**Kick-off: small walking dinosaur toy**

Our buyers want a battery-powered baby dinosaur for children from three years, on four legs. The child starts it by the head: push the head down and it roars and walks forward, lift it and it roars and walks backward. Both eyes light up. We plan 200,000 a year. The shelf price is about 20 euros, so the packed toy may cost us 4.50 euros.

Targets:

- It fits an existing gift box, 140 mm long, 80 mm wide and 150 mm high inside.
- At most 160 g with its cells, so that a small child can carry it in one hand.
- It walks on hard indoor floors at 50 mm/s or more, in both directions.
- It runs on ordinary household cells at 3 V, draws 1.2 W while walking, and plays for 2 hours on a set.
- A touch of 0.4 N at the snout starts it. Lifting the snout must not lift the feet first.
- A hand presses the snout with 25 N, down, up or sideways, and the back with 50 N downward. Neither may break it.
- Children will hold a leg while it walks, and put fingers near the legs. Nothing may break, and nothing may pinch hard.
- It will be picked up by whatever sticks out, and will fall 850 mm from a table onto a hard floor.
- EN 71-1 and EN 62115 apply, including a 0.34 N·m twist on any leg. The cells may be reached only with a tool, and the fastener must stay with its cover.

It should look friendly and finished from all sides, with its colours intact after years of handling. Layout, materials, processes and suppliers are open.

# The design

**What a child does to it**

Walking is the light case. The hard ones are a hand on the snout, a held leg and a fall. The mass limit settles much of the layout: 160 g has to cover cells, drive and a large head.

I estimate 145 g with two AAA cells. Two AA cells would run longer but add about 23 g, making 168 g, so AAA it is. They lie side by side in the belly, where they keep the weight low under a head that overhangs the front hips by about 40 mm.

**One motor for four legs**

A second motor would make the legs easier to arrange. It adds 17 g, which brings the toy to 162 g, and it costs money that a 4.50 euro toy doesn't have. So one size 130 motor drives everything and simply reverses.

One crankshaft sits at the front hips, with two cranks of 2.2 mm throw set 180° apart. The front legs ride on the crank pins, and each has a guide pin in a slot of the gearbox. A second crankshaft for the rear legs would need a gear train across 45 mm. A 44.2 mm rod on each side does the job instead, rocking the rear leg about a fixed pin. With an 8.4 mm rocker arm the leg swings asin(2.2/8.4) = 15° each way.

**Feet that push both ways**

Ratchet wheels would push in one direction only. Each foot therefore has a free 18 mm wheel, braked by a light spring. A loaded foot grips and pushes; a lightly loaded one slides or rolls on.

The spring presses with 1.1 N. With friction of 0.3 on both wheel faces, the brake is 2 × 0.3 × 1.1 × 4/9 = 0.3 N at the tread.

**Torque and speed at the crank**

- Needed: 0.3 N at a foot 41 mm below the hip puts 1.5 N on an 8.4 mm arm, and 3.2 mN·m on the crank. Four legs make 13 mN·m. Lifting the toy's weight by the throw adds 3, so walking takes about 16 mN·m.
- Available: the motor gives 0.7 mN·m at 10,000 rpm. Through 96:1 at an estimated 38 % efficiency that is 25 mN·m at 104 rpm.
- Speed: a 21.5 mm step, twice a turn, gives 75 mm/s without slip.

The reduction starts with a worm. An all-spur train would need the 25 mm motor across the body, and the rods leave only 21 mm between them. With a worm the motor lies lengthwise. Its lead angle of 5.7° should also hold the legs when the power is off. Wheels of 24, 25 and 24 teeth and pinions of 15 and 10, all of module 0.5, complete the train.

**A held leg**

A toothed clutch sits before the drive splits to the two sides, so the legs keep their phase when it slips. Six ridges with 35° flanks are held by a 5.1 N spring. The flanks alone hold 5.1 × 2.5 × tan 35° × 2.4 = 21 mN·m at the crank. Friction should raise that to about 50, with a jump at 60; both are estimates to test.

At 60 mN·m and mid-stroke, a rod carries 60/2.2 = 27 N and a foot pushes with about 5.6 N. The 0.34 N·m twist can put 40 N into a rod, when its crank stands near dead centre and the clutch can't give way. Its shank, 4.6 by 2.2 mm, buckles at about 58 N. A tail on each rocker meets a rib in the belly 3.5° beyond the stroke, so a forced leg can't go over centre.

**The head as the control**

The head rocks 10° each way on a 3 mm steel pin through the gearbox. Two springs centre it, and two arms on its post press two switches. A switch closes at about 5°, where the springs ask for 6 N·mm, or 0.15 N at the snout's tip, about 40 mm from the pin. Plunger force and friction bring that to an estimated 0.3 N. The front feet would lift at about 0.5 N, so the springs can't be much stiffer.

At 10° the switches have used less than 1 mm of their 1.5 mm travel. Ribs in the head then land on the neck's rim, 10.4 mm from the pin. The 25 N at 34 mm becomes 25 × 34/10.4 = 82 N on the rim. When the snout is lifted, the pin takes 107 N, or 54 N per cheek.

A sideways push twists the acetal post with 0.85 N·m. At its 11 by 3.6 mm section that is 850/(0.27 × 11 × 3.6²) = 22 MPa.

**Skins, colours and what sticks out**

At 200,000 a year the shells are injection moulded. Paint would wear and cost money, so each colour is its own piece: lime ABS for body and head, dark green ABS for legs and crest. Head and legs split lengthwise and the body splits at a level seam, so that each half leaves its mould straight; the tail's hole needs a slide. Skins have 1.5° of draft, and most notches and windows where mould halves meet have 3°.

The head's screws enter from the right and the body's from below. Deep wells keep their bosses short and hollow, which limits sink marks on the glossy faces.

The tail is soft TPE, because a hard one would take the falls and the lifting on a thin root. The crest is hollow ABS, and its band rests on six ribs in each head shell so that its pegs don't take a fall. The eyes are opal PC lenses, each lit by an LED.

**Running pieces**

Levers, cranks, rods and the clutch's two gears are acetal. Gearbox, worm wheel and crank gear are PA6, so the meshing gears, the crank journals and the rear pivots are pairs of unlike plastics. The rods and front hips run acetal on acetal, at low speed. The crankshaft is sawn from 2.5 mm hexagon bar, so the cranks need no keys. The clutch shaft is cold headed, which forms its spring collar without turning.

Cranks, rods, carriers, rockers and wheels fit both sides. Front and rear legs use the same shells, because the hexagonal keys of carrier and rocker are turned to suit. That saves moulds.

**Cells, boards and leads**

Stamped leaf contacts of 0.2 mm stainless spring steel join the cells. Stops in the well's corners catch a cell before it flattens a leaf. The door has two tabs and a captive screw, whose waist turns freely in the door.

Motor, worm, speaker, switches, LEDs, plugs, pins and screws are bought. The main board lies over the motor, and a small board carries the neck switches. Leads from belly, neck and motor end in plugs of five, four and two poles on top of the main board. The eyes' leads pass close to the tilt pin with a bow for the nod. The legs have no wires.

**Building and opening it**

1. Gears, motor and boards go into the right gearbox half, and the left half closes it. Neck post, rods and hip levers follow.
2. The gearbox drops into the belly and the last plug goes in. The back, with its tail, closes over it with three screws from below.
3. Cells and door follow, then the head round its post, with plugs over its screws, and the legs last.

The user opens only the door. In the factory the head comes off first, since it encloses the neck; its two plugs are drilled out for that and replaced. Lifting the back then exposes all three plugs. The leads have no slack, so the belly's plug is pulled before the gearbox is moved.

**Check against the brief**

The model that follows is still without the slopes called for below at the front thighs, and without the pupils. They hold up its release, as do the buyer's answer on the cells, the load on the rear hips' openings and the costing.

- Box: met. About 125 mm long with the head down, 72 wide, 130 high.
- Mass: to be weighed. I plan with 145 g, but adding up the pieces gives as much as 158 g, close to the limit.
- Speed: 75 mm/s without slip; to be tested on real floors, both ways.
- Supply: 3 V met. 0.4 A makes 1.2 W, an estimate to be measured. Two hours: missed. They need 0.8 Ah, but alkaline AAA cells give only about 0.6 Ah at that draw, which is 0.6/0.4 = 1.5 hours; to be tested. A question to the buyer: is that enough, or may the toy weigh 168 to 181 g with AA cells, plus a few grams for the larger belly they need?
- Touch: 0.3 N estimated, against about 0.5 N that would lift the front feet; both to be tested. The head's own weight leans toward the forward switch and uses some of the margin.
- 25 N on the snout: to be tested, above all sideways, since that push also bends the post until the head's ribs land on the neck's rim.
- 50 N on the back: to be tested. Each rear hip takes 19 N at 10.6 mm from its pin's root, about 48 MPa, which is high for damp nylon. The hub meets the body's opening after about 0.2 mm and then shares the load. How much the opening takes has to be worked out before release; if it is too little, the pin must become thicker.
- Held leg and fingers: missed, as a front thigh can pinch hard; the rest is to be tested. The gap at a front thigh opens to about 7 mm, and the feet of one side close to about 3 mm. The clutch limits the force, but the crank's leverage rises near the ends of the stroke. Even so, the feet squeeze a finger only lightly: at a 5 mm gap they close by 9 mm per radian of the crank, so the clutch jumps at 60/9 = 7 N. A front thigh moves with its crank pin and presses with 60/2.2 = 27 N or more. So the recess edges that a thigh moves toward must become slopes that push a finger out. Two things have to be worked out: the angle at which a finger slides out and doesn't stick, by trial, and a way for the slope's wall and the seam's lip past the body's screw well, which stands only about 2 mm behind the edge.
- Falls, lifting, leg twist and both standards: to be tested. The door needs a tool and keeps its screw.
- Looks and colours: the shells' colours can't wear off, as they go through the plastic. The pupils, which are to be printed on the lenses, aren't in the model yet; their wear is to be tested. Screw wells on the head's right side are the price of a clean left side. Left open they wouldn't look finished, so two lime plugs close them. They lie flush with the skin, which leaves a child no edge to pull, and are pressed in 0.05 mm oversize; their hold is to be tested. Each plug's face slopes as the skin does at its well, so a shaped punch turns it and seats it.
- Roar: the speaker and its slots through belly and door are drawn; loudness is to be tested, also against the sound limits of EN 71-1.
- Cost: not costed. Pieces, assembly and packing have to be added up against the 4.50 euros before release. One motor, shared pieces and unpainted shells serve it.

design.py (build123d, millimetres) builds the pieces and their assembly, and ends with product, the parts list, where each made piece names the folder of its shop programs. Its other words: bodies: what moves as one, the first standing still; joins: how the copies of a body hold; joints: a tree, each at 0 in the pose drawn; holds_by: the pair that keeps a setting, or hand, or load; flexible: thin and springy; stops: copies that meet at the end of a range; loops: pins that close a linkage; couples: gears, screws, belts and cables; followers: pushed along until they touch; rolls: how it runs on the floor; springs: their two ends; cables: drawn only; order: each copy with the way it comes from, and how far; show: about six seconds of the product at work; along: threaded on before the wire is fixed; in_place: wound, tied or threaded where it sits; yearly: how many are made in a year; spec: the ratings, loads, sizes and flows of such a product; drives: what moves each axis; balances: it walks, flies, swims or balances. Part 1 of 3:

FILE: design.py
"""Walking baby dinosaur toy. One motor steps its four legs; pushing the head down or lifting it starts it forward or backward.

It faces -x. Pieces that are drawn sideways from their moulds are built as seen from the toy's left: X along the toy, Y up, Z out to the left.
"""

import math
from bisect import bisect
from functools import cache
from itertools import accumulate

from build123d import *


DRAFT = 0.6  # degrees, on ribs, bosses and bores
SKIN_DRAFT = 1.5  # degrees, where a shell meets its parting
TUBE_DRAFT = 1  # degrees, on the tall tubes of the belly's wells
SHUT_DRAFT = 3  # degrees, in notches and windows, where the mould's halves shut on each other
PLAY, PIVOT_PLAY = 0.2, 0.12  # in running fits of moulded pieces; in the pivots of gears and linkage
LEAD_IN = 0.35
SEAM_GROOVE = 0.3, 0.2  # the line where two shells meet: deep, wide
SCREW, SCREW_L = 2, 6  # one size of tapping screw throughout, but for the door's
PILOT, PILOT_L, SCREW_HOLE, SCREW_SEAT = 1.5, 5.5, 2.3, 1.4
BOSS, WELL, WELL_TUBE = 4, 4.3, 6.4  # a screw's boss, the well that sinks its head
PEG, PEG_L, PEG_BOSS = 1.8, 2.4, 3.8
SPIGOT, RIB = 0.6, 1.1  # how far a boss enters its mate; a rib's thickness

# Head. A lobe is: x, z, half length, half height, half width, fullness from the side, fullness across, tilt, blend into the lobes before it.
HEAD_WALL = 1.7
HEAD_LOBES = [(-19.8, 94, 28.1, 28.2, 29.2, 2.2, 2.1, 2, 1),  # skull
              (-24.5, 82, 26, 16.3, 30.2, 2.1, 2.1, -4, 6),  # cheeks
              (-43, 88.8, 20.9, 18.2, 23.5, 2, 2.1, 19, 4),  # snout
              (-43, 77, 14.6, 5.6, 17.5, 2.4, 2.1, 6, 2.5),  # chin
              (-22.2, 63.5, 13.2, 10.5, 14, 2.1, 2.1, 0, 11.5)]  # throat
HEAD_MIDDLE = -27, 92.5
COLLAR_Z = 64.7
MOUTH, MOUTH_RISE, MOUTH_END, MOUTH_DROOP = (-58, 75.4), 0.55, -41, 2.4
MOUTH_DEEP, MOUTH_WIDE, JAW_BACK = 0.7, 0.9, 0.4
NOSTRIL, NOSTRIL_R, NOSTRIL_DEEP = (-57.2, 90.7), (1.3, 1.7), 2.4
NOSTRIL_MOUND = -56.6, 92.6, 3.8, 4.4, 1.9  # x, z, half length, half height, rise
EYE, EYE_YAW, EYE_PITCH = (-25.8, 101.7, 23.5), 20, 14  # it looks forward and up
EYE_R, EYE_DOME, SOCKET_SLOPE = 10.4, 2.4, 0.75
BROW_R, BROW_SUNK = 20, 11.6
LENS_R, LENS_WALL, LENS_BACK = 12, 1.2, -1.9
HEAD_SCREWS = (-43, 78.2), (-5.2, 109.5)
HEAD_BOSS = 10.5  # the wells reach so far into the left shell, whose bosses are then short and hollow
HEAD_PLUG, HEAD_PLUG_PRESS = (13, 2.4, 3), 0.05  # closes a well: its inner end, its core across and deep; grip
PADDLE_Z, PADDLE = 83, (9.2, 4.6)  # the top of the neck post, which the head's ribs grip; half length and half height
POST_BOSS_X, POST_BOSS, POST_BOSS_OUT = 5.6, (6, 3.4), 5.2  # two hollow bosses on the paddle
WIRE_GAP = 3.4, 6.8  # in the head's ribs, for the eyes' plug: half length, half width
HOLDER_R, HOLDER_WALL, LED_APART = 11, 1.2, 6
HOLDER_SLOT, HOLDER_HOLE = (-55, 3), (0, -5, 3)  # for the LEDs' wires
STOP_X, ROLL_GAP = 10.4, 0.4  # ribs in the head land on the neck's rim, fore and aft and at both sides, and bear a hand's 25 N
COLLAR_R = 13.3  # the collar's ball-shaped bore round the neck

# Crest. A spike is: its direction from the crest's middle, its reach from there, and its half length.
CREST_MIDDLE, CREST_R, CREST_ARC, CREST_HALF = (-18, 95.7), 26.2, (-23, 105), 5
CREST_SPIKES = (90, 34.5, 7.4), (58.5, 36.7, 8.6), (23.5, 37, 8.1), (-8.5, 37.1, 7.7)
CREST_TAPER, CREST_WALL, CREST_BAND = 0.25, 1.3, 2.6
CREST_EARS, CREST_EAR_R, CREST_EAR = (80, 2), 21, 1.5
CREST_SEATS, CREST_SEAT = (98, 66, 25, -15), (19, 0.9, 2)  # ribs of the head under the band take a fall on the crest: directions; inner radius, thickness, end over the seam

# Body. A lobe is: x, half length, half width, fullness in plan, (height, fullness) over the seam, the same under it, blend.
SEAM_Z, BODY_WALL = 41, 1.5
BODY_LOBES = [(15.4, 23.8, 27.2, 2.3, (27.3, 2.35), (20.2, 2.3), 1),  # rump
              (-21, 16.6, 22.2, 3, (16.6, 2.4), (18.6, 2.5), 8),  # chest
              (-22, 12.8, 13.1, 2, (34, 7), (10, 2), 9),  # neck
              (-2.5, 24, 23.8, 2.3, (16.8, 2.3), (19, 3), 8)]  # waist
FLANK, FLANK_SLOPE, FLANK_RISE, FLANK_WIDE = (-12, 52.5), 0.2, 0.8, 3.2  # the ridge from the shoulder over the rear thigh: where it starts, and how it climbs
BACK_SPIKES = (-1.4, 7.8, 66.5, 6.2, 4.8, -0.06, 0.07), (12.4, 14, 70.1, 9.6, 5.4, -0.1, 0.18), (23.6, 8.4, 69.6, 8, 5.6, 0.18, 0.12)  # x, y, top, half length, half width, lean in x and y
SPIKE_ROOT_Z, NECK_TOP = 54, 68
LIP, LIP_H = 0.8, 1  # step joint at the seam
RECESS_Y, FRONT_RECESS_R, REAR_RECESS_R, REAR_RECESS_FLARE = 19.3, 14.7, 12.3, 17
FRONT_OPENING_R, REAR_OPENING_R = 6.9, 3.85  # behind the thighs
THRUST_Y, THRUST_L, THRUST_R = 15.45, 9.6, 6.1  # the wall behind a front opening: its inner face, its reach aft of the crank, its own opening
BODY_SCREWS = (-2.5, -16.3, 46.5), (-2.5, 16.3, 46.5), (30.3, 12.7, 47)  # x, y, seat; deep wells keep the back's bosses short and hollow

# Tail. A row is: x, z, radius, tilt.
TAIL_ROWS = [(34.8, 54.3, 8.6, 27), (40.6, 56.7, 6.7, 28), (46.3, 59.4, 4.9, 31), (51.3, 62.6, 3.2, 36), (54.5, 65.3, 2, 41), (57, 67.8, 1.1, 43)]
TAIL_SPIKES = (34.2, 67.2, 3.4), (39.6, 66.8, 3), (44.1, 66.4, 2.6)  # x, top, half length
TAIL_NECK, TAIL_FLAT, TAIL_FLANGE = 9, 3.8, (12, 1.4, 1.3)  # the flange behind the rump's wall: across, land, cone
TAIL_CORE = (5, 4), (2.4, 13)  # across and deep: the plug's seat, and the end of the cone beyond it
TAIL_PLUG_HEAD, TAIL_PLUG_PRESS = (7.6, 1.2), 0.1

# Legs, about the hip. A lobe is: x, z, half length, half height, (half width outside, inside), fullness from the side, fullness across, blend.
LEG_Y, LEG_WALL, THIGH_INSIDE = 23.3, 1.4, 3.4
LEG_LOBES = [(-0.2, -1, 10.1, 12.1, (8.2, 3.5), 2.05, (2.3, 3), 1),  # thigh
             (-0.2, -14.5, 9, 10.5, (7.5, 3.5), 2.3, (2.2, 2.6), 1.8),  # shin
             (-0.1, -34.5, 12.8, 17.6, (12.8, 9.2), 2.35, (2.2, 2.2), 1.8),  # foot
             (-7.8, -36.5, 7, 9.6, (12.4, 9), 2.2, (3.1, 3.1), 1),  # side toes
             (-9.3, -36.5, 7.7, 10.4, (5, 4.4), 2.2, (2.6, 2.6), 0.9)]  # middle toe
SOLE, SOLE_R, SOLE_EDGE = -37, 170, (1.6, 4)  # the sole is rockered; its edge is rounded by so much at the toes and at the heel
FAIRING = -0.4, -34.5, 10.8, 5.8, 10
WHEEL_AT, WHEEL_D, WHEEL_W = (0.5, -33), 18, 3
FOOT_BOSS, DRAG_SPRING_L = 5.5, 4.7  # the screw's well, which is also the wheel's axle, reaches so far into the outer shell
DRAG_SPRING = dict(wire=0.5, outer=8, active_coils=2, free_length=6.2)  # brakes each wheel, so that a loaded foot pushes
LEG_PEGS, LEG_PEG, PEG_PRESS = ((-1.6, 7.1), (0, -14)), 3, 0.09  # places; across; grip
KEY_AF, KEY_TOP, KEY_WALL = 6, 2.7, 1.25  # the hexagonal key of a hip, its end beyond the leg's seam, and its socket's wall

# Walking linkage: the front legs ride on the cranks, and a rod from each crank rocks a rear leg by 15 degrees each way.
CRANK_AT, REAR_HIP = (-22.7, 40.3), (22.2, 41.3)
THROW, CRANK_ANGLE = 2.2, 52
GUIDE_WAY, GUIDE_ARM, GUIDE_PIN = 120, 8.3, 2.8
GUIDE_BLOCK = (5.7, 3.8), (9.6, 3.8), (13.2, 1.6)  # along and across the guide; it bears a leg that is twisted with 0.34 N m
CARRIER_WAY, ROCKER_WAY = 133, 103  # of their arms, on an upright leg; the rocker's stands square to the rod
ROCKER_ARM, ROCKER_PIN = 8.4, 3.4
ROCKER_TAIL, STOP_RIB = (7.2, 1.4), 2  # reach and radius of the tail that meets a rib of the belly when a rear leg is forced
ROCKER_STOPS = -20.5, 17  # degrees from upright, 3.5 beyond each end of the stroke
ROD_L, ROD_W, ROD_WEB, EYE_WALL = 44.2, 4.6, 0.7, 1.3  # the shank is thicker than the eyes by ROD_WEB, and buckles at 58 N
CRANK_PIN, CRANK_PIN_END, CRANK_HUB, CRANK_DISC, DISC_OFF = 4, 18.7, 5, 7.4, 0.85
SHAFT_AF, SHAFT_PRESS = 2.5, 0.05  # the hexagon carries the torque; gear and cranks are also shut in endwise
HUB_D, HUB_RIB, LINK, ARM, ARM_RIM = 7.2, 1.8, 1.5, 1.8, 0.3
FLANGE_R, FLANGE_OUT = 9, (13.95, 15.2)  # the carrier's flange covers the thrust wall's opening at every crank angle
CRANK_OUT, ROD_OUT, ARM_OUT = (6.6, 9.2, 11), 11.2, 12.9  # from the middle plane

# Gear train, 96 to 1, greased
MODULE, BACKLASH, PINION_SHIFT = 0.5, 0.06, 0.3
WHEEL_TEETH, WHEEL_PINION, CLUTCH_TEETH, CLUTCH_PINION, CRANK_TEETH = 24, 15, 25, 10, 24
CLUTCH_WAY, WHEEL_WAY = 30, -18  # from each shaft to the next
PIN_PLAY, MESH_CLOSE = 0.1, 0.05  # on the steel pins; the last pair is set closer, since its load takes up the bearings' play
WORM_D, WORM_L, WORM_BACK = 5, 8.8, 2.3
GEAR_PIN, GEAR_PIN_L = 2, 18
WHEEL_FACE, CRANK_FACE = 2.6, 3.2
CRANK_GEAR_HUB, GATE_POCKET = (5, -3.4), 0.6  # across, right end; sinks the gate in the left end
CLUTCH_OUT = -6.3, -3.8, -2.4, 1.9, 6  # gear, dogs, flange, spring's seat, collar
DOGS, DOG_H, DOG_FLANK, DOG_R = 6, 0.5, 35, (1.6, 3.5)
DOG_PLAY = 0.1  # at each end of a groove
CLUTCH_SPRING = dict(wire=0.4, outer=3.2, active_coils=5, free_length=6.3)  # presses with 5.1 N

# Gearbox and neck
BOX_IN, BOX_WALL, BOX_FRONT, BOX_TOP = 7.6, 1.4, -30.8, 54.3
BOX_SCREWS = (-22.7, 49.9), (31.8, 44)
BOX_RIB_X, BOX_PAD_Z = -14, 53.4
BOX_ARCH, BOX_BELT_Z = (39.8, 40.8), 45.1  # over the speaker, right and left (where its wires pass); top of the belt along the motor
BOX_FRAME = 2  # width of the ribs along the top edge and the motor's nose
MOTOR_X, MOTOR_D, MOTOR_FLATS, MOTOR_L, MOTOR_BOSS, MOTOR_SHAFT = 1.6, 20.1, 15.1, 25, 6.1, 2  # size 130 motor
NECK, NOD = (-22, 63), 10
NECK_PIN, NECK_PIN_L, NECK_PIN_PRESS = 3, 20, 0.08
POST_T, POST_W, POST_HUB, POST_FINGER = 3.6, 11, 5.5, 2.8
POST_GUSSET = 4, 4, 5.6  # ties the hub to the post against a twist of the head: wide, top, out
BUTTON_X, NECK_BOARD, NECK_BOARD_Z = 5.5, (18, 14.8, 1), 53.5
TACT_W, TACT_BODY, TACT_H, TACT_BUTTON, TACT_TRAVEL = 6, 3.5, 7, 3.5, 1.5
NECK_ARM_Z = 65
TIE_Z, TIE_W, TIE_T = 71.5, 2.5, 0.8
CHANNEL_X, CHANNEL_W = 27.9, 2  # up the left half, for the belly's leads
POWER_WIRE, SIGNAL_WIRE = 0.9, 0.7  # AWG 28 and 30
NECK_SPRING = dict(wire=0.45, outer=5, active_coils=3.5, free_length=8.3)  # a switch closes with 0.3 N at the snout; 0.5 N would lift the front feet

# Belly. The well takes two IEC R03 (AAA) cells, 10.5 across at most and 43.5 to 44.5 long
CELL_D, CELL_L, CELL_Y, CELL_Z = 10.3, 44.3, 6.9, 29.3
WELL_X, WELL_R, WELL_WALL, ROOF_Z = 23.8, 5.45, 1.2, 36
TROUGH = 2.1, 33.4, -1.5  # for the gears: half width, floor, rear end
CELL_STOPS, CELL_STOP_LEAD = (22.5, 21.5), 0.6  # the well's corners catch a cell's base and its shoulder (43.7 apart at most in IEC R03) before a leaf is pressed flat

# Door, contacts, switch, speaker and main board
DOOR_Z, DOOR_GAP = 27.5, 0.15
DOOR = [(-28.5, 10), (-21, 16.5), (-2.5, 19), (20, 16.5), (26.2, 11), (26.2, 3.6), (31.2, 3.6)]
DOOR_SEAM_Z = 23.8  # of its front edge, about which it swings in
DOOR_SCREW_X, DOOR_TAB_Y, DOOR_TAB = 27.9, 6, (1.5, 5, 26, 27.3)  # tab: long, wide, from, to
DOOR_SCREW_L, DOOR_SCREW_WAIST = 10, (1.3, 5.5)  # a captive screw: its thread has left the body's boss before it meets the door's lip
DOOR_LIP = PILOT, 0.9  # bore and thickness; the screw is driven through it once, and its waist then turns freely in it
STRIP, LEAF_W, LEAF_SLIT, LEAF_LEG = 0.2, 2.6, 0.4, 1.5
LEAF_ROOT_Z, LEAF_BENDS, LEAF_R, LEAF_TIP = 32.8, (20, 50), 0.8, 2.4
LEAF_PRESS, LEAF_FREE = 0.1, 8  # a leaf is drawn so far into its cell, and bent so many degrees further: 1.4 N on the shortest cell, 4.6 N on the longest
TAG_W, TAG_FOLD, TAG_ANGLE, TAG_SLOT = 1.6, 2, 94, 0.6
BRIDGE_TAG_Y, BRIDGE_BAR = 5.9, (30.6, 32.1)
SWITCH_AT, SWITCH_BODY, SWITCH_LEVER, SWITCH_TRAVEL = (30.5, -8.6, 31.4), (8.6, 4.4, 4.5), (2, 1.5, 5), 2
SPEAKER_X, SPEAKER_OPEN = 12, 16.8
SPEAKER_D = 20  # outside diameter
SPEAKER_H = 4  # depth over all
SPEAKER_RIM = 1.6  # width of the gasket on the rim
SPEAKER_RIM_H = 0.5  # gasket thickness
SPEAKER_TRAY = 2  # basket depth, rim to floor
SPEAKER_FLOOR = 14.6  # diameter of the basket's floor
SPEAKER_CUP = 10  # magnet cup diameter
SPEAKER_VENT = 1.6  # vents in the floor
SOUND_SLOTS, SOUND_PITCH, SOUND_W = (7, 13, 15, 13, 7), 3, 1.6
BOARD_AT, BOARD, BOARD_CORNER = (14.6, 57.9), (22.8, 29.6, 1.2), 3.6
BOARD_TONGUE, BOARD_JAW = 1.4, 1.1  # a tongue at each end lies between the gearbox's ears, whose jaws grip the board

# Plugs. Those on the main board are Molex Pico-EZmate (78171 and 78172), pushed in from above; each has its own number of poles.
PLUG_PITCH, PLUG, SOCKET, SOCKET_FLOOR, PLUG_BARB = 1.2, (0.6, 3.7, 1.3), (1.8, 4.5, 1.55), 0.35, 0.3  # wider than the poles by, long, high
SOCKETS = {"Belly": (5, (3.6, -10), 90), "Neck": (4, (-7.6, 0), -90), "Motor": (2, (8.8, 0), 90)}  # poles; place from the board's middle; turn
EYE_POLES_APART, EYE_PLUG, EYE_SOCKET, EYE_PLUG_IN, EYE_SOCKET_Z = 1.25, (4.2, 2.6, 4.5), (5.4, 3.8, 7.2), 3, 68.6  # a wire-to-wire pair on the neck post


def polar(r, angle, about=(0, 0)):
    return about[0] + r * math.cos(math.radians(angle)), about[1] + r * math.sin(math.radians(angle))


def bearing(a, b):
    return math.degrees(math.atan2(b[1] - a[1], b[0] - a[0]))


CLUTCH_AT = polar(MODULE * (CRANK_TEETH + CLUTCH_PINION) / 2 - MESH_CLOSE, CLUTCH_WAY, CRANK_AT)
WORM_WHEEL_AT = polar(MODULE * (CLUTCH_TEETH + WHEEL_PINION) / 2, WHEEL_WAY, CLUTCH_AT)
MOTOR_Z = WORM_WHEEL_AT[1] + (MODULE * WHEEL_TEETH + WORM_D) / 2
MOTOR_END = MOTOR_X + MOTOR_L
CRADLE_Z = MOTOR_Z - MOTOR_FLATS / 2
BOX_OUT = BOX_IN + BOX_WALL
BOARD_TOP = BOARD_AT[1] + BOARD[2]
EAR_TOP = BOARD_TOP + BOARD_JAW
TAIL_ROOT = BODY_WALL + sum(TAIL_FLANGE[1:])
RATIO = WHEEL_TEETH * CLUTCH_TEETH / WHEEL_PINION * CRANK_TEETH / CLUTCH_PINION
MOTOR_RPM = 10000  # under load
LENS_SPHERE = (EYE_R**2 + EYE_DOME**2) / (2 * EYE_DOME)
LENS_RIM = math.sqrt(LENS_SPHERE**2 - LENS_R**2) + EYE_DOME - LENS_SPHERE
SWITCH_Z = NECK_BOARD_Z + NECK_BOARD[2]
LEAN = math.tan(math.radians(SKIN_DRAFT))
WELL_TOP = ROOF_Z - WELL_WALL
WELL_Y = CELL_Y + WELL_R
SIDE = Plane.XZ.location
EYE_PLACE = Pos(EYE) * Rot(Y=-EYE_YAW) * Rot(X=-EYE_PITCH)
EYE_AXIS = tuple(Plane(EYE_PLACE).z_dir)
LENS_SEAT = (EYE_PLACE * Pos(Z=LENS_BACK)).position
TAIL_PLACE = Pos(TAIL_ROWS[0][:2]) * Rot(Z=TAIL_ROWS[0][3]) * Rot(Y=90)
BASE = Align.CENTER, Align.CENTER, Align.MIN


# Sculpted skins. A form tells how far a point lies outside it; its skin is a loft through sections of it, and the same form less a wall is the room inside.


def lobe(u, v, h, a, b, c, n, m, tilt=0):
    """A rounded body of half sizes a, b, c. n and m: 2 is an ellipse, more is fuller, less is pointed."""
    if tilt:
        cos, sin = polar(1, tilt)
        u, v = u * cos + v * sin, v * cos - u * sin
    p, q, s = abs(u / a) + 1e-9, abs(v / b) + 1e-9, abs(h / c)
    flat = (p**n + q**n) ** (1 / n)
    r = (flat**m + s**m) ** (1 / m)
    return (r - 1) / math.hypot((flat / r) ** (m - 1) * math.hypot((p / flat) ** (n - 1) / a, (q / flat) ** (n - 1) / b), (s / r) ** (m - 1) / c)


def blend(a, b, width):
    """Two forms joined with a fillet."""
    return min(a, b) - max(1 - abs(a - b) / width, 0) ** 3 * width / 6


def trim(a, b, width):
    """What two forms share, with its edge rounded."""
    return -blend(-a, -b, width)


def step(t):
    return (1 + math.tanh(t)) / 2


def reach(form, start, way, wall, guess):
    """How far it is from start along way to the form's surface, or to that of its room."""
    off = lambda t: form(start[0] + way[0] * t, start[1] + way[1] * t, way[2] * t) + wall
    a, fa = guess, off(guess)
    stride = -math.copysign(min(max(1.5 * abs(fa), 0.1), 1), fa)
    b, fb = a + stride, off(a + stride)
    while fa * fb > 0 and b > 0:
        a, fa, b, fb = b, fb, b + stride, off(b + stride)
    while abs(fb) > 2e-4 and abs(b - a) > 1e-4 and fa * fb < 0:
        c = b - fb * (b - a) / (fb - fa)
        fc = off(c)
        a, fa = (b, fb) if fb * fc < 0 else (a, fa / 2)
        b, fb = c, fc
    return b


def stations(count, close=(), end=1.1):
    """Places from -end to end across a skin (its parting is at 1), closer together about each (place, width, gain) of close."""
    fine = [end * (k / 550 - 1) for k in range(1101)]
    run = [0, *accumulate((1 + sum(gain * math.exp(-(((t - at) / width) ** 2)) for at, width, gain in close)) / (1 + t * t / 2) for t in fine[1:])]
    spots = [(min(bisect(run, s := run[-1] * k / (count - 1)), 1100), s) for k in range(count)]
    return [fine[i] - (run[i] - s) / (run[i] - run[i - 1]) * end / 550 for i, s in spots]


def skin(form, middle, along, across, wall=0, spread=(0, 0), turn=0, floor=0):
    """The solid of a form from Z = floor up: a loft through sections that fan out from middle, one at each place of across."""
    (cos, sin), sections, far = polar(1, turn), [], 3
    for v in across:
        points, lengths = [], []
        for u in along:
            s = 1 + u * u + v * v
            du, dv, dh = 2 * u / s, 2 * v / s, (2 - s) / s
            start = middle[0] + spread[0] * du * cos - spread[1] * dv * sin, middle[1] + spread[0] * du * sin + spread[1] * dv * cos
            way = du * cos - dv * sin, du * sin + dv * cos, dh
            lengths.append(t := reach(form, start, way, wall, lengths[-1] if lengths else far))
            points.append(Vector(start[0] + way[0] * t, start[1] + way[1] * t, way[2] * t))
        far = lengths[0]
        sections.append(Wire([Edge.make_spline(points, parameters=along)]))
    block = Solid.make_box(200, 200, 100, Plane((middle[0] - 100, middle[1] - 100, floor)))
    return min(block.split(Shell.make_loft(sections).face(), keep=Keep.ALL), key=lambda half: len(half.faces()))


def outline(form, middle, wall, count=160, spread=(0, 0)):
    """The face in which a form, less wall, meets its parting."""
    points, t = [], 3
    for k in range(count):
        du, dv = polar(1, 360 * k / count + 90)
        start = middle[0] + spread[0] * du, middle[1] + spread[1] * dv
        t = reach(form, start, (du, dv, 0), wall, t)
        points.append(Vector(start[0] + du * t, start[1] + dv * t))
    return Face(Wire([Edge.make_spline(points, periodic=True)]))


def slab(face, z0, z1):
    return Solid.extrude(Pos(Z=z0) * face, (0, 0, z1 - z0))


def seam_groove(form, middle, **more):
    """What a shell loses along its rim, so that the seam shows as an even line."""
    deep, wide = SEAM_GROOVE
    return slab(Face(Wire.make_rect(200, 200, Plane((*middle, 0))), [outline(form, middle, deep, 240, **more).outer_wire()]), -1, wide)


def skull_form(x, z, h):
    d = 99
    for cx, cz, *sizes, width in HEAD_LOBES:
        d = blend(d, lobe(x - cx, z - cz, h, *sizes), width)
    away = x - EYE[0], z - EYE[1], h - EYE[2]
    out = sum(a * b for a, b in zip(away, EYE_AXIS))
    r = math.sqrt(max(sum(a * a for a in away) - out * out, 0))
    d = blend(d + LEAN * h, math.hypot(r, out + BROW_SUNK) - BROW_R, 4)
    socket = -blend((EYE_R - r) * SOCKET_SLOPE, 1.8, 1.5)
    return trim(d, (out - socket) / math.hypot(1, SOCKET_SLOPE), 4.5)


def head_form(x, z, h):
    """The skull with its nostril and mouth."""
    if x > MOUTH_END + 8:
        return skull_form(x, z, h)
    mx, mz, a, b, rise = NOSTRIL_MOUND
    mound = rise * math.exp(-(((x - mx) / a) ** 2 + ((z - mz) / b) ** 2) ** 1.3)
    dimple = NOSTRIL_DEEP * math.exp(-(((x - NOSTRIL[0]) / NOSTRIL_R[0]) ** 2 + ((z - NOSTRIL[1]) / NOSTRIL_R[1]) ** 2) ** 1.3)
    over = z - MOUTH[1] - MOUTH_RISE * (x - MOUTH[0]) + MOUTH_DROOP * math.exp(min(x - MOUTH_END, 0.8) / 1.6)
    groove = MOUTH_DEEP * math.exp(-((over / MOUTH_WIDE) ** 2)) * step((MOUTH_END + 0.4 - x) / 0.8)
    jaw = JAW_BACK * step(-over) * math.exp(-((over / 5) ** 2)) * step((MOUTH_END - 1 - x) / 2.5)
    return skull_form(x, z, h - (mound - dimple) * step((h - 8) / 2)) + groove + jaw


@cache
def head_skin(wall=0):
    turn = math.degrees(math.atan(MOUTH_RISE))
    if wall:
        return skin(skull_form, HEAD_MIDDLE, stations(64), stations(64), wall, turn=turn, floor=-1)
    return skin(head_form, HEAD_MIDDLE, stations(120, [(-0.55, 0.2, 1.2), (0.15, 0.3, 0.6)]), stations(130, [(0, 0.07, 3), (0.27, 0.2, 1.2)]), turn=turn)


def crest_form(length, half):
    """One spike of the crest, pointing along Y from the crest's middle."""
    root = CREST_R - 3

    def form(u, v, h):
        flank = h - blend(CREST_HALF, CREST_HALF + 0.4 - CREST_TAPER * (v - CREST_R), 1)
        return trim(lobe(u, v - root, 0, half, length - root, 1, 1.68, 2) + 0.2 * h, flank, 1.3)
    return form


@cache
def crest_spike(k, wall=0):
    way, length, half = CREST_SPIKES[k]
    spike = skin(crest_form(length, half), (0, CREST_R), stations(40, end=1.2), stations(56, [(0.7, 0.3, 1)], 1.2), wall, spread=(2, 4), floor=-wall / 10)
    return spike.moved(Pos(CREST_MIDDLE) * Rot(Z=way - 90))


def body_form(upper):
    def form(x, y, h):
        d = 99
        for cx, a, b, n, over, under, width in BODY_LOBES:
            c, m = over if upper else under
            d = blend(d, lobe(x - cx, y, h, a, b, c, n, m), width)
        off = (SEAM_Z + h - FLANK[1] - FLANK_SLOPE * (x - FLANK[0])) / FLANK_WIDE
        ridge = FLANK_RISE * math.exp(-off * off) * step((x - FLANK[0] + 3) / 4) * step((REAR_HIP[0] - x) / 6)
        return d + LEAN * h - ridge * upper
    return form


@cache
def body_skin(upper, wall=0):
    """The body over or under its seam."""
    floor, end = (-LIP_H - 0.3, 1.9) if wall and upper else (-wall / 2, 1.1)
    if upper:
        return skin(body_form(True), (-19, 0), stations(100, [(0.17, 0.14, 2), (0.6, 0.5, 0.8)], end), stations(80, [(0, 0.3, 1)], end), wall, spread=(14, 0), floor=floor).moved(Pos(Z=SEAM_Z))
    return skin(body_form(False), (1, 0), stations(48), stations(40), wall, spread=(16, 4), floor=floor).mirror(Plane.XY).moved(Pos(Z=SEAM_Z))


@cache
def back_spike(k, side, wall=0):
    x, y, top, a, b, lean_x, lean_y = BACK_SPIKES[k]
    form = lambda u, v, h: lobe(u - lean_x * h, v - side * lean_y * h, h, a, b, top - SPIKE_ROOT_Z, 1.65, 1.7)
    close = [(0, 0.2, 3)]
    return skin(form, (0, 0), stations(36, close), stations(36, close), wall, floor=0.5 - bool(wall) / 4).moved(Pos(x, side * y, SPIKE_ROOT_Z))


def leg_form(inner):
    def form(x, z, h):
        d = 99
        for cx, cz, a, b, c, n, m, width in LEG_LOBES:
            d = blend(d, lobe(x - cx, z - cz, h, a, b, c[inner], n, m[inner]), width)
        fx, fz, a, b, c = FAIRING
        toes, heel = SOLE_EDGE
        d = trim(d, SOLE + x * x / (2 * SOLE_R) - z, toes + (heel - toes) * step((x - 7) / 3))
        return blend(d, lobe(x - fx, z - fz, h, a, b, c * (0.8 if inner else 1), 2, 2), 0.6) + LEAN * h
    return form


@cache
def leg_skin(inner, wall=0):
    """The outer or the inner half of a leg, bulging toward +Z."""
    along, across = (stations(40, end=1.2), stations(70, end=1.2)) if wall else (stations(110, [(-0.55, 0.4, 1.4)]), stations(150, [(-0.6, 0.3, 2)]))
    return skin(leg_form(inner), (-0.5, -15), along, across, wall, spread=(3, 17), floor=-wall / 10)


# Drafted features. Each has its size at the tip and grows toward its root.


class Pin(BasePartObject):
    """A round boss, peg or bore along Z. nose chamfers its tip; mouth flares its root, as a bore's lead-in."""

    def __init__(self, d, root, tip, mode=Mode.ADD, draft=DRAFT, nose=0, mouth=0):
        way, r = math.copysign(1, tip - root), lambda z: d / 2 + abs(tip - z) * math.tan(math.radians(draft))
        foot = [(r(root) + mouth, root)] * bool(mouth) + [(r(root + way * mouth), root + way * mouth)]
        end = [(r(tip - way * nose), tip - way * nose)] + [(d / 2 - nose, tip)] * bool(nose)
        section = Face(Wire.make_polygon([(x, 0, z) for x, z in ((0, root), *foot, *end, (0, tip))]))
        super().__init__(Solid.revolve(section, 360, Axis.Z), mode=mode)


class Prism(BasePartObject):
    """An outline or a list of corners along Z, grown all round by grow."""

    def __init__(self, shape, root, tip, mode=Mode.ADD, grow=0, draft=DRAFT):
        wire = shape if isinstance(shape, Wire) else Wire.make_polygon(shape)
        ends = [(tip, grow), (root, grow + abs(tip - root) * math.tan(math.radians(draft)))]
        super().__init__(Solid.make_loft([Pos(Z=z) * (wire.offset_2d(out, Kind.INTERSECTION) if out else wire) for z, out in ends], ruled=True), mode=mode)


class Rib(Prism):
    """A wall or pocket from x0 to x1 and y0 to y1, along Z."""

    def __init__(self, x0, x1, y0, y1, root, tip, mode=Mode.ADD, draft=DRAFT):
        super().__init__([(x0, y0), (x1, y0), (x1, y1), (x0, y1)], root, tip, mode, draft=draft)


def hollow_boss(wall, face, outer=BOSS, bore=PILOT + 0.1):
    """A boss from face to the wall, to be cut from a shell's room: its bore then ends at the wall's level."""
    return Pin(outer, wall, face) - Pin(bore, wall, face, draft=-DRAFT)


def screw_well(outside, face):
    """The steel that forms a screw's well, from outside to the seat that lies on a boss's face."""
    return Pin(WELL, outside, face + math.copysign(SCREW_SEAT, outside - face))


def sector(r0, r1, a0, a1):
    arcs = [Edge.make_three_point_arc(*(polar(r, a) for a in (a0, (a0 + a1) / 2, a1))) for r in (r0, r1)]
    return Wire([*arcs, *(Edge.make_line(polar(r0, a), polar(r1, a)) for a in (a0, a1))]).moved(Pos(CREST_MIDDLE))


def mirrored(half):
    """The corners of an outline that is symmetric about X, from those of its upper half."""
    return [*half, *((x, -y) for x, y in half[::-1])]


def hexagon(af):
    return [polar(af / math.sqrt(3), 60 * k) for k in range(6)]


def other_hand(part):
    return part.mirror(Plane.XY)


CUT = Mode.SUBTRACT


# Head


def lens_seat():
    """The lens's outer face, with room behind it."""
    rim = LENS_R + 0.15, math.sqrt(LENS_SPHERE**2 - (LENS_R + 0.15) ** 2) + EYE_DOME - LENS_SPHERE
    with BuildPart() as seat:
        with BuildSketch(Plane.XZ):
            with BuildLine():
                RadiusArc((0, EYE_DOME), rim, LENS_SPHERE)
                Polyline(rim, (rim[0] + 2.4, rim[1] - 4), (0, rim[1] - 4), (0, EYE_DOME))
            make_face()
        revolve(axis=Axis.Z)
    return seat.part.moved(EYE_PLACE)


def crest_slot():
    return Prism(sector(CREST_R - CREST_BAND, CREST_R + 8, *CREST_ARC), -1, CREST_HALF + 0.15, draft=SHUT_DRAFT)


def under_collar():
    return slab(Face(Wire.make_polygon([(-60, 0), (20, 0), (20, -30), (-60, -30)])), -5, 40).moved(Pos(Y=COLLAR_Z) * Rot(X=-SHUT_DRAFT))


CREST_PEGS = [polar(CREST_EAR_R, way, CREST_MIDDLE) for way in CREST_EARS]
POST_BOSSES = [(NECK[0] + way * POST_BOSS_X, PADDLE_Z) for way in (-1, 1)]
STOP_Z = NECK[1] + (NECK_TOP - NECK[1] + STOP_X * math.sin(math.radians(NOD))) / math.cos(math.radians(NOD))


def head_shell(left):
    """The left shell has the screw bosses, the right one the screw wells. In each, a box of ribs takes the neck post's bosses and bears on its paddle."""
    wall, seat, slot, below = 34, lens_seat(), crest_slot(), under_collar()
    face, ball = POST_T / 2 + HOLDER_WALL * left, Solid.make_sphere(COLLAR_R, Plane(NECK, z_dir=(0, 1, 0), x_dir=(0, 0, -1)))
    screw_boss, peg_boss, well = hollow_boss(wall, HEAD_BOSS), hollow_boss(wall, CREST_EAR, PEG_BOSS, PEG + PLAY), screw_well(wall, -HEAD_BOSS)
    (gap, gap_out), nest, (seat_r, seat_t, seat_end) = WIRE_GAP, POST_BOSS[0] / 2 + 0.1, CREST_SEAT
    with BuildPart() as room:
        add(head_skin(HEAD_WALL))
        add([seat, ball])
        with Locations(*HEAD_SCREWS):
            if left:
                add(screw_boss, mode=CUT)
            else:
                Pin(WELL_TUBE, wall, -HEAD_BOSS - SPIGOT, CUT)
        with Locations(*CREST_PEGS):
            add(peg_boss, mode=CUT)
        for ways, inner in ((CREST_SEATS, seat_r), (CREST_EARS, CREST_EAR_R + PEG_BOSS / 2 - 0.5)):  # the crest's seats; one stands on each peg's boss and ties it to the wall
            with Locations(*[Pos(CREST_MIDDLE) * Rot(Z=way) for way in ways]):
                Rib(inner, CREST_R, -seat_t / 2, seat_t / 2, wall, seat_end, CUT)
        with Locations((NECK[0], PADDLE_Z)):
            for way in (1, -1):
                Rib(0.5 - STOP_X, STOP_X - 0.5, way * nest, way * (nest + RIB), wall, face, CUT)
                Rib(way * STOP_X, way * (STOP_X - RIB), STOP_Z - PADDLE_Z, PADDLE[1], wall, 0.1, CUT)
            Rib(-gap, gap, -PADDLE[1], PADDLE[1], 0, gap_out)
            Rib(-RIB / 2, RIB / 2, NECK_TOP + ROLL_GAP + 0.1 - PADDLE_Z, -nest - RIB / 2, wall, gap_out + 0.4, CUT)
    with BuildPart() as shell:
        add(head_skin())
        add([room.part, slot, below], mode=CUT)
        if left:
            add(seam_groove(head_form, HEAD_MIDDLE), mode=CUT)
        else:
            with Locations(*HEAD_SCREWS):
                Pin(WELL_TUBE, 0.5, -HEAD_BOSS - SPIGOT)
                Pin(BOSS + PLAY, -HEAD_BOSS - SPIGOT, -HEAD_BOSS, CUT, mouth=LEAD_IN)
                Pin(SCREW_HOLE, -HEAD_BOSS, SCREW_SEAT - HEAD_BOSS, CUT)
                add(well, mode=CUT)
    return shell.part


def make_left_head_shell():
    return head_shell(True)


def make_right_head_shell():
    return other_hand(head_shell(False))


def head_plug(at):
    """Closes a screw's well in the right shell. Its face is a piece of the skin, so each well has its own plug."""
    end, core, deep = HEAD_PLUG
    across = WELL + 2 * (end + HEAD_BOSS - SCREW_SEAT) * math.tan(math.radians(DRAFT)) + HEAD_PLUG_PRESS  # it tapers as the well does
    with BuildPart() as plug:
        add(head_skin())
        with Locations(at):
            Pin(across, 34, end, Mode.INTERSECT, nose=LEAD_IN)
            Pin(core, end, end + deep, CUT)
    return other_hand(plug.part)


def make_front_head_plug():
    return head_plug(HEAD_SCREWS[0])


def make_rear_head_plug():
    return head_plug(HEAD_SCREWS[1])


@cache
def make_left_crest():
    """Four hollow half spikes on a band that fills the head's slot; a peg on each ear sits in the head."""
    inside, (first, last) = CREST_R - CREST_BAND, CREST_ARC
    with BuildPart() as rooms:
        add([crest_spike(k, CREST_WALL) for k in range(len(CREST_SPIKES))])
        Prism(sector(CREST_R - 1.2, 45, first + 3, last - 3), -1, 8, Mode.INTERSECT)
    with BuildPart() as crest:
        add([crest_spike(k) for k in range(len(CREST_SPIKES))])
        Prism(sector(inside + 0.3, 45, first + 0.7, last - 0.7), -1, 8, Mode.INTERSECT)
        Prism(sector(inside + 0.15, CREST_R - 0.1, first + 0.4, last - 0.4), 0, CREST_HALF + 0.05)
        add(rooms.part, mode=CUT)
        for way in CREST_EARS:
            with Locations(Pos(CREST_MIDDLE) * Rot(Z=way) * Pos(X=CREST_EAR_R)):
                Rib(0, inside - CREST_EAR_R + 0.8, -2.6, 2.6, 0, CREST_EAR, draft=0)
                Pin(5.2, 0, CREST_EAR, draft=0)
                Pin(PEG, CREST_EAR, CREST_EAR + PEG_L, nose=LEAD_IN)
    return crest.part


def make_right_crest():
    return other_hand(make_left_crest())


def make_eye_lens():
    """Opal, so that the LED behind it makes it glow evenly."""
    rim = LENS_R, LENS_RIM
    r, inner = LENS_R - 2, LENS_SPHERE - LENS_WALL
    hollow = r, math.sqrt(inner**2 - r**2) + EYE_DOME - LENS_SPHERE
    with BuildPart() as lens:
        with BuildSketch(Plane.XZ):
            with BuildLine():
                RadiusArc((0, EYE_DOME), rim, LENS_SPHERE)
                Polyline(rim, (LENS_R, LENS_BACK), (r + 0.2, LENS_BACK), hollow)
                RadiusArc(hollow, (0, EYE_DOME - LENS_WALL), -inner)
                Line((0, EYE_DOME - LENS_WALL), (0, EYE_DOME))
            make_face()
        revolve(axis=Axis.Z)
    return lens.part


HOLDER_WEB = POST_T / 2, POST_T / 2 + HOLDER_WALL
HOLDER_AT = LENS_SEAT.X, LENS_SEAT.Y


def make_led_holder():
    """A white tube from lens to lens, which backs them and spreads the light; a web across it takes the two LEDs."""
    (low, high), long = HOLDER_WEB, EYE[2] + 5
    beyond = Solid.make_box(60, 60, 20, Plane((-30, -30, LENS_BACK))).moved(EYE_PLACE)
    with BuildPart() as holder:
        with Locations(HOLDER_AT):
            Pin(2 * HOLDER_R, low, long)
            Pin(2 * HOLDER_R - 0.1, low, -long)
            Pin(2 * (HOLDER_R - HOLDER_WALL) - 0.4, long, high, CUT)
            Pin(2 * (HOLDER_R - HOLDER_WALL) - 0.4, -long, low, CUT)
            with Locations((-LED_APART / 2, 0), (LED_APART / 2, 0)):
                Pin(3.1, low, high, CUT, draft=0)  # for a 3 mm LED
            with Locations(HOLDER_HOLE[:2]):
                Pin(HOLDER_HOLE[2], low, high, CUT)
            with Locations(Rot(Z=HOLDER_SLOT[0])):
                Rib(HOLDER_R - 3, HOLDER_R + 2, -HOLDER_SLOT[1] / 2, HOLDER_SLOT[1] / 2, -long, low - 1, CUT)
        add([beyond, other_hand(beyond)], mode=CUT)
        with Locations((NECK[0], PADDLE_Z)):  # the tab lies on the neck post's paddle
            (a, b), top = (PADDLE[0] - PLAY, PADDLE[1]), HOLDER_AT[1] - HOLDER_R + 2.5 - PADDLE_Z
            Prism([(-a, -b), (a, -b), (a, b), (2, top), (-a, top)], low, high, draft=0)
        with Locations(*POST_BOSSES):
            Pin(POST_BOSS[0] + PLAY, low, high, CUT, draft=0)
    return holder.part


def make_neck_post():
    """Rocks on the neck pin. Each arm has a peg that seats a centring spring and presses a switch; the wide paddle keeps the head from twisting."""
    half, peg, (long, high) = POST_T / 2, POST_FINGER, PADDLE
    tip = SWITCH_Z + TACT_H + 0.05 - NECK[1]
    arm, top = NECK_ARM_Z - NECK[1], PADDLE_Z - NECK[1]
    with BuildPart() as post:
        with BuildSketch():
            Polygon(*[(y, x) for x, y in mirrored([(0, 2), (arm, 2), (arm, BUTTON_X + 2.6), (arm + 2.2, BUTTON_X + 2.6), (arm + 3.2, POST_W / 2),
                                                  (top - high - 4, POST_W / 2), (top - high, long), (top + high, long)])], align=None)
        extrude(amount=half, both=True)
        with Locations((-BUTTON_X, tip + peg / 2), (BUTTON_X, tip + peg / 2)):
            Sphere(peg / 2, rotation=(90, 0, 0))
            Cylinder(peg / 2, arm - tip - peg / 2, rotation=(-90, 0, 0), align=BASE)
        for way in (1, -1):
            Pin(POST_HUB, 0, way * (BOX_IN - PLAY), nose=LEAD_IN)
            Rib(-POST_GUSSET[0] / 2, POST_GUSSET[0] / 2, 0, POST_GUSSET[1], way * half, way * POST_GUSSET[2])
            Pin(NECK_PIN + PIVOT_PLAY, way * (BOX_IN - PLAY), 0, CUT, draft=0, mouth=LEAD_IN)
            with Locations((-POST_BOSS_X, top), (POST_BOSS_X, top)):
                Pin(POST_BOSS[0], way * half, way * POST_BOSS_OUT, nose=LEAD_IN)
                Pin(POST_BOSS[1], way * POST_BOSS_OUT, 0, CUT)
    return post.part


# Legs


def wheel_slot():
    return (Pin(WHEEL_D + 4 * PLAY, -1, WHEEL_W / 2 + 1.5 * PLAY, draft=SHUT_DRAFT) - Pin(10.4, -1, 3, draft=0)).moved(Pos(WHEEL_AT))


def key_socket():
    return Prism(hexagon(KEY_AF + 0.02), THIGH_INSIDE + 0.5, -KEY_TOP).moved(Rot(Z=CARRIER_WAY))


def foot_well():
    return screw_well(15, -FOOT_BOSS).moved(Pos(WHEEL_AT))


def leg_shell(inner):
    """The inner shell is screwed on the hip's key, and its screw well is the wheel's axle. The outer one has the screw's boss, whose gussets seat the drag spring."""
    wall, slot, socket, well = 15, wheel_slot(), key_socket(), foot_well()
    screw_boss, peg_boss = hollow_boss(wall, FOOT_BOSS), hollow_boss(wall, 0, LEG_PEG + 2.2, LEG_PEG - 0.4)
    with BuildPart() as room:
        add(leg_skin(inner, LEG_WALL))
        with Locations(WHEEL_AT):
            with PolarLocations(0, 3, 90):
                if inner:
                    Rib(0, 4.7, -RIB / 2, RIB / 2, wall, WHEEL_W / 2, CUT)
                else:
                    Rib(PILOT, DRAG_SPRING["outer"] / 2 + 0.3, -0.45, 0.45, wall, WHEEL_W / 2 + DRAG_SPRING_L, CUT)
            if inner:
                Pin(WELL_TUBE, wall, -FOOT_BOSS - SPIGOT, CUT)
            else:
                add(screw_boss, mode=CUT)
        with Locations(*LEG_PEGS):
            if inner:
                Pin(LEG_PEG + 0.5, wall, 0, CUT)
            else:
                add(peg_boss, mode=CUT)
    with BuildPart() as shell:
        add(leg_skin(inner))
        add(room.part, mode=CUT)
        add(slot, mode=CUT)
        if inner:
            with Locations(WHEEL_AT):
                Pin(WELL_TUBE, 0.5, -FOOT_BOSS - SPIGOT)
                Pin(BOSS + PLAY, -FOOT_BOSS - SPIGOT, -FOOT_BOSS, CUT, mouth=LEAD_IN)
                Pin(SCREW_HOLE, -FOOT_BOSS, SCREW_SEAT - FOOT_BOSS, CUT)
            with Locations(*LEG_PEGS):
                Pin(LEG_PEG, 0, 0.5 - PEG_L, draft=0)
                Pin(LEG_PEG - 0.4, 0.5 - PEG_L, -PEG_L, draft=20)
                Pin(LEG_PEG / 3, -PEG_L, LEG_WALL + 0.2, CUT)  # cored against sink
            with Locations(Rot(Z=CARRIER_WAY)):
                Prism(hexagon(KEY_AF + 2 * KEY_WALL), THIGH_INSIDE - 0.7, -KEY_TOP - SCREW_SEAT)
            Pin(SCREW_HOLE, -KEY_TOP - SCREW_SEAT, -KEY_TOP, CUT)
            add([socket, well], mode=CUT)
        else:
            add(seam_groove(leg_form(False), (-0.5, -15), spread=(3, 17)), mode=CUT)
            with Locations(*LEG_PEGS):
                Prism(hexagon(LEG_PEG - PEG_PRESS), 0, PEG_L + 0.3, CUT, draft=0)  # grips its round peg along six lines
    return shell.part


@cache
def make_left_outer_leg():
    return leg_shell(False)


@cache
def make_right_inner_leg():
    return leg_shell(True)


def make_right_outer_leg():
    return other_hand(make_left_outer_leg())


def make_left_inner_leg():
    return other_hand(make_right_inner_leg())


def make_foot_wheel():
    with BuildPart() as wheel:
        Cylinder(WHEEL_D / 2, WHEEL_W)
        fillet(wheel.edges().filter_by(GeomType.CIRCLE), 1)
        with Locations(Pos(Z=WHEEL_W / 2), Pos(Z=-WHEEL_W / 2)):
            Torus(6, 0.9, mode=CUT)
        Cylinder(WELL_TUBE / 2 + PLAY, WHEEL_W, mode=CUT)
        chamfer(wheel.edges().filter_by(GeomType.CIRCLE).filter_by(lambda e: e.radius < WELL_TUBE / 2 + 2 * PLAY), 0.15)
    return wheel.part


# Body


def hip_recesses(grow=0, lean=DRAFT):
    """The four recesses that the thighs lie in, with flat floors that lean for the draw."""
    sides = []
    for x, r, fore, aft in ((CRANK_AT[0], FRONT_RECESS_R + grow, None, 1.5), (REAR_HIP[0], REAR_RECESS_R + grow, REAR_RECESS_FLARE, REAR_RECESS_FLARE)):
        ends = [polar(r, 180 - fore if fore else 90, (x, SEAM_Z)), polar(r, aft, (x, SEAM_Z))]
        front = [polar(35, 270 - fore, ends[0])] if fore else [(-45, ends[0][1]), (-45, 8)]
        corners = [ends[0], *front, polar(35, 270 + aft, ends[1]), ends[1]]
        arch = Edge.make_three_point_arc(ends[1], polar(r, 60, (x, SEAM_Z)), ends[0])
        sides.append(slab(Face(Wire([arch, *Wire.make_polygon(corners, close=False).edges()])), 15, 35).moved(SIDE))
    floor = Plane((0, grow - RECESS_Y, SEAM_Z), z_dir=(0, -1, -math.tan(math.radians(lean))))
    left = [side.split(floor) for side in sides]
    return left + [side.mirror(Plane.XZ) for side in left]


def hip_holes(at, r, start, end):
    """A round hole through a wall of each side."""
    return [slab(Face(Wire.make_circle(r)), *span).moved(SIDE * Pos(at)) for span in ((start, end), (-end, -start))]


def hip_openings():
    start, end = RECESS_Y - BODY_WALL - 0.6, RECESS_Y + 1
    return hip_holes((CRANK_AT[0], SEAM_Z), FRONT_OPENING_R, start, end) + hip_holes(REAR_HIP, REAR_OPENING_R, start, end)


def thrust_walls(root):
    """A second wall behind each front opening, tied to the recess by a web. The carrier's flange runs on it."""
    end, back, recess = CRANK_AT[0] + THRUST_L, THRUST_Y + RIB, RECESS_Y - 1
    corners = [(-45, THRUST_Y), (end, THRUST_Y), (end, recess), (end - RIB, recess), (end - RIB, back), (-45, back)]
    holes = hip_holes(CRANK_AT, THRUST_R, THRUST_Y - 1, back + 0.5)
    return [Prism([(x, side * y) for x, y in corners], root, SEAM_Z) - holes for side in (1, -1)]


def seam_step(clear):
    """The upper shell's lip, or with clear its rebate in the lower shell. It stops at the hips."""
    spans = (-45, CRANK_AT[0] + FRONT_RECESS_R + 2.3 - clear, THRUST_Y - 0.8 + clear), (REAR_HIP[0] - REAR_RECESS_R - 3.2 + clear, 45, RECESS_Y - BODY_WALL - 0.8 + clear)
    hips = [Face(Wire.make_polygon([(x0, s * y), (x1, s * y), (x1, s * 40), (x0, s * 40)])) for s in (1, -1) for x0, x1, y in spans]
    return slab(outline(body_form(True), (1, 0), LIP - clear).cut(*hips).face(), SEAM_Z - LIP_H - clear, SEAM_Z)


TAIL_AFT = Vector(0, *polar(1, 90 + TAIL_ROWS[0][3]))  # straight aft, as the tail's root sees it


def tail_neck():
    """The tail's neck, and the hole for it: it runs straight aft through the wall, and a flat keys it."""
    through = TAIL_AFT * -BODY_WALL / TAIL_AFT.Z
    with BuildSketch() as section:
        with Locations((0, -through.Y / 2)):
            Circle(TAIL_NECK / 2)
        split(bisect_by=Plane.YZ.offset(-TAIL_FLAT))
    return Solid.extrude(section.face(), through)


def tail_socket():
    """The flat seat and the hole for the tail, both open straight aft."""
    r = TAIL_ROWS[0][2] + 0.25
    return (Solid.make_loft([Wire.make_circle(r), Wire.make_circle(r + 2).moved(Pos(TAIL_AFT * 35))]) + tail_neck()).moved(SIDE * TAIL_PLACE)


SPIKES = [(k, side) for k in range(len(BACK_SPIKES)) for side in (1, -1)]

def make_upper_body():
    wall, inside = 75, RECESS_Y - BODY_WALL - 0.2
    recesses, openings, socket, thrust = hip_recesses(lean=SHUT_DRAFT), hip_openings(), tail_socket(), thrust_walls(60)
    bosses = [hollow_boss(wall, seat + SCREW_SEAT).moved(Pos(x, y)) for x, y, seat in BODY_SCREWS]
    with BuildPart() as hips:
        for side in (1, -1):
            Rib(-45, CRANK_AT[0] + FRONT_RECESS_R + BODY_WALL, side * (inside + 0.2), side * 40, 60, SEAM_Z)
            Rib(REAR_HIP[0] - REAR_RECESS_R - BODY_WALL - 0.4, 45, side * (inside + 0.2), side * 40, 70, SEAM_Z)
            Rib(REAR_HIP[0] - REAR_RECESS_R + 0.1, REAR_HIP[0] + 6.5, side * (RECESS_Y + 1), side * 39, SEAM_Z, 65, CUT)  # cores the rump out over the rear thigh
    with BuildPart() as room:
        add(body_skin(True, BODY_WALL))
        with Locations(SIDE * TAIL_PLACE):
            Pin(40, -BODY_WALL, 10, CUT, draft=0)  # the flat behind the tail's seat
        add([back_spike(k, side, BODY_WALL) for k, side in SPIKES])
        add([hips.part, *thrust, *bosses], mode=CUT)
        for side in (1, -1):  # these hold the gearbox down
            Rib(-12.6, -8.2, side * (BOX_IN + 0.15), side * (BOX_IN + 0.15 + RIB), NECK[1], BOX_TOP, CUT)
            Rib(BOX_SCREWS[0][0] - 2, BOX_SCREWS[0][0] + 2, side * (ROD_OUT + 0.2), side * (ROD_OUT + 0.2 + RIB), NECK[1], BOX_PAD_Z, CUT)
            Rib(MOTOR_END + 0.2, MOTOR_END + 0.2 + RIB, side * (BOX_IN - 0.6), side * (BOX_OUT + 0.2), wall, EAR_TOP, CUT)
    with BuildPart() as shell:
        add(body_skin(True))
        add([back_spike(k, side) for k, side in SPIKES])
        add(seam_groove(body_form(True), (1, 0)).moved(Pos(Z=SEAM_Z)), mode=CUT)
        add(seam_step(0))
        add(room.part, mode=CUT)
        with Locations((NECK[0], 0)):
            Pin(30, NECK_TOP, wall + 5, CUT, draft=0)
        add([*recesses, *openings, socket], mode=CUT)
    return shell.part


def door_outline():
    corners = Wire.make_polygon(mirrored(DOOR))
    return corners.fillet_2d(6, [v for v in corners.vertices() if abs(v.Y) > 9])


def tunnel(half, top, radius, long):
    """A drafted box along X from the belly up to top, with round shoulders."""
    with BuildPart() as box:
        with BuildSketch(Plane.YZ) as section:
            Polygon((-half - 0.1, DOOR_Z - 1), (half + 0.1, DOOR_Z - 1), (half, top), (-half, top), align=None)
            fillet(section.vertices().group_by(Axis.Y)[-1], radius)
        extrude(amount=long + 1, both=True)
        Rib(-long, long, -20, 20, DOOR_Z - 1, top + 0.1, Mode.INTERSECT)
    return box.part


def battery_well():
    """Open below. The gears' trough hangs into it between the cells, and a stop fills each corner beside the contact."""
    half, floor, end = TROUGH
    box, beside = tunnel(WELL_Y, WELL_TOP, WELL_R - 0.3, WELL_X), CELL_Y + LEAF_W / 2 + LEAF_SLIT + LEAF_LEG + PLAY
    with BuildPart() as stops:
        for side, x in zip((1, -1), CELL_STOPS):
            Rib(x, WELL_X + 1, side * beside, side * (WELL_Y + 1), ROOF_Z, DOOR_Z)
        chamfer(stops.edges().group_by(Axis.Z)[0].filter_by(Axis.Y).filter_by(lambda e: e.center().X < WELL_X), CELL_STOP_LEAD)
    with BuildPart() as well:
        add(box)
        with PolarLocations(0, 2):
            add(stops.part, mode=CUT)
        with BuildSketch(Plane.YZ.offset(end + 1)):
            Polygon(*[(y, z) for z, y in mirrored([(floor - 1, half + 0.2), (floor - 0.2, half + 1), (ROOF_Z, half + 1.05)])], align=None)
        extrude(amount=-30, mode=CUT)
    return well.part


SOUND_X = [SPEAKER_X + SOUND_PITCH * (k - len(SOUND_SLOTS) // 2) for k in range(len(SOUND_SLOTS))]
TAGS = [(turn, side * y) for turn, y in ((0, CELL_Y), (180, BRIDGE_TAG_Y)) for side in (1, -1)]
SPEAKER_Z = ROOF_Z + 1


def tag_slot(turn, y):
    """A slot in the well's roof. The end wall's edge is rounded to the strip's bend radius, and the tag is folded over it."""
    inner, outer, low, high = WELL_X - TAG_SLOT, WELL_X + LEAF_R, WELL_TOP - 0.4, ROOF_Z + STRIP
    with BuildPart() as slot:
        with BuildSketch(Plane.XZ):
            with BuildLine():
                Polyline((outer, ROOF_Z), (outer, high), (inner, high), (inner, low), (WELL_X, low), (WELL_X, ROOF_Z - LEAF_R))
                RadiusArc((WELL_X, ROOF_Z - LEAF_R), (outer, ROOF_Z), LEAF_R)
            make_face()
        extrude(amount=TAG_W / 2 + 0.15, both=True)
    return slot.part.moved(Pos(Y=y) * Rot(Z=turn))


def belly_windows():
    """What passes through the lower shell: the door's tabs, the contacts' tags, the sound and the switch's lever."""
    (long, wide, low, _), (sx, sy, sz), front = DOOR_TAB, SWITCH_AT, DOOR[0][0]
    return [*(Rib(front - long - 0.4, front + 1.6, y - wide / 2 - 0.3, y + wide / 2 + 0.3, DOOR_Z + 1.5, low, draft=SHUT_DRAFT) for y in (-DOOR_TAB_Y, DOOR_TAB_Y)),
            *(tag_slot(turn, y) for turn, y in TAGS),
            *(Rib(x - SOUND_W / 2, x + SOUND_W / 2, -slot / 2, slot / 2, ROOF_Z, WELL_TOP - 0.4, draft=SHUT_DRAFT) for x, slot in zip(SOUND_X, SOUND_SLOTS)),
            Rib(sx - 1.25, sx + 1.25, sy - 2.5, sy + 2.5, sz, sz - 1.1)]


def belly_wells():
    return [screw_well(15, seat + SCREW_SEAT).moved(Pos(x, y)) for x, y, seat in BODY_SCREWS]
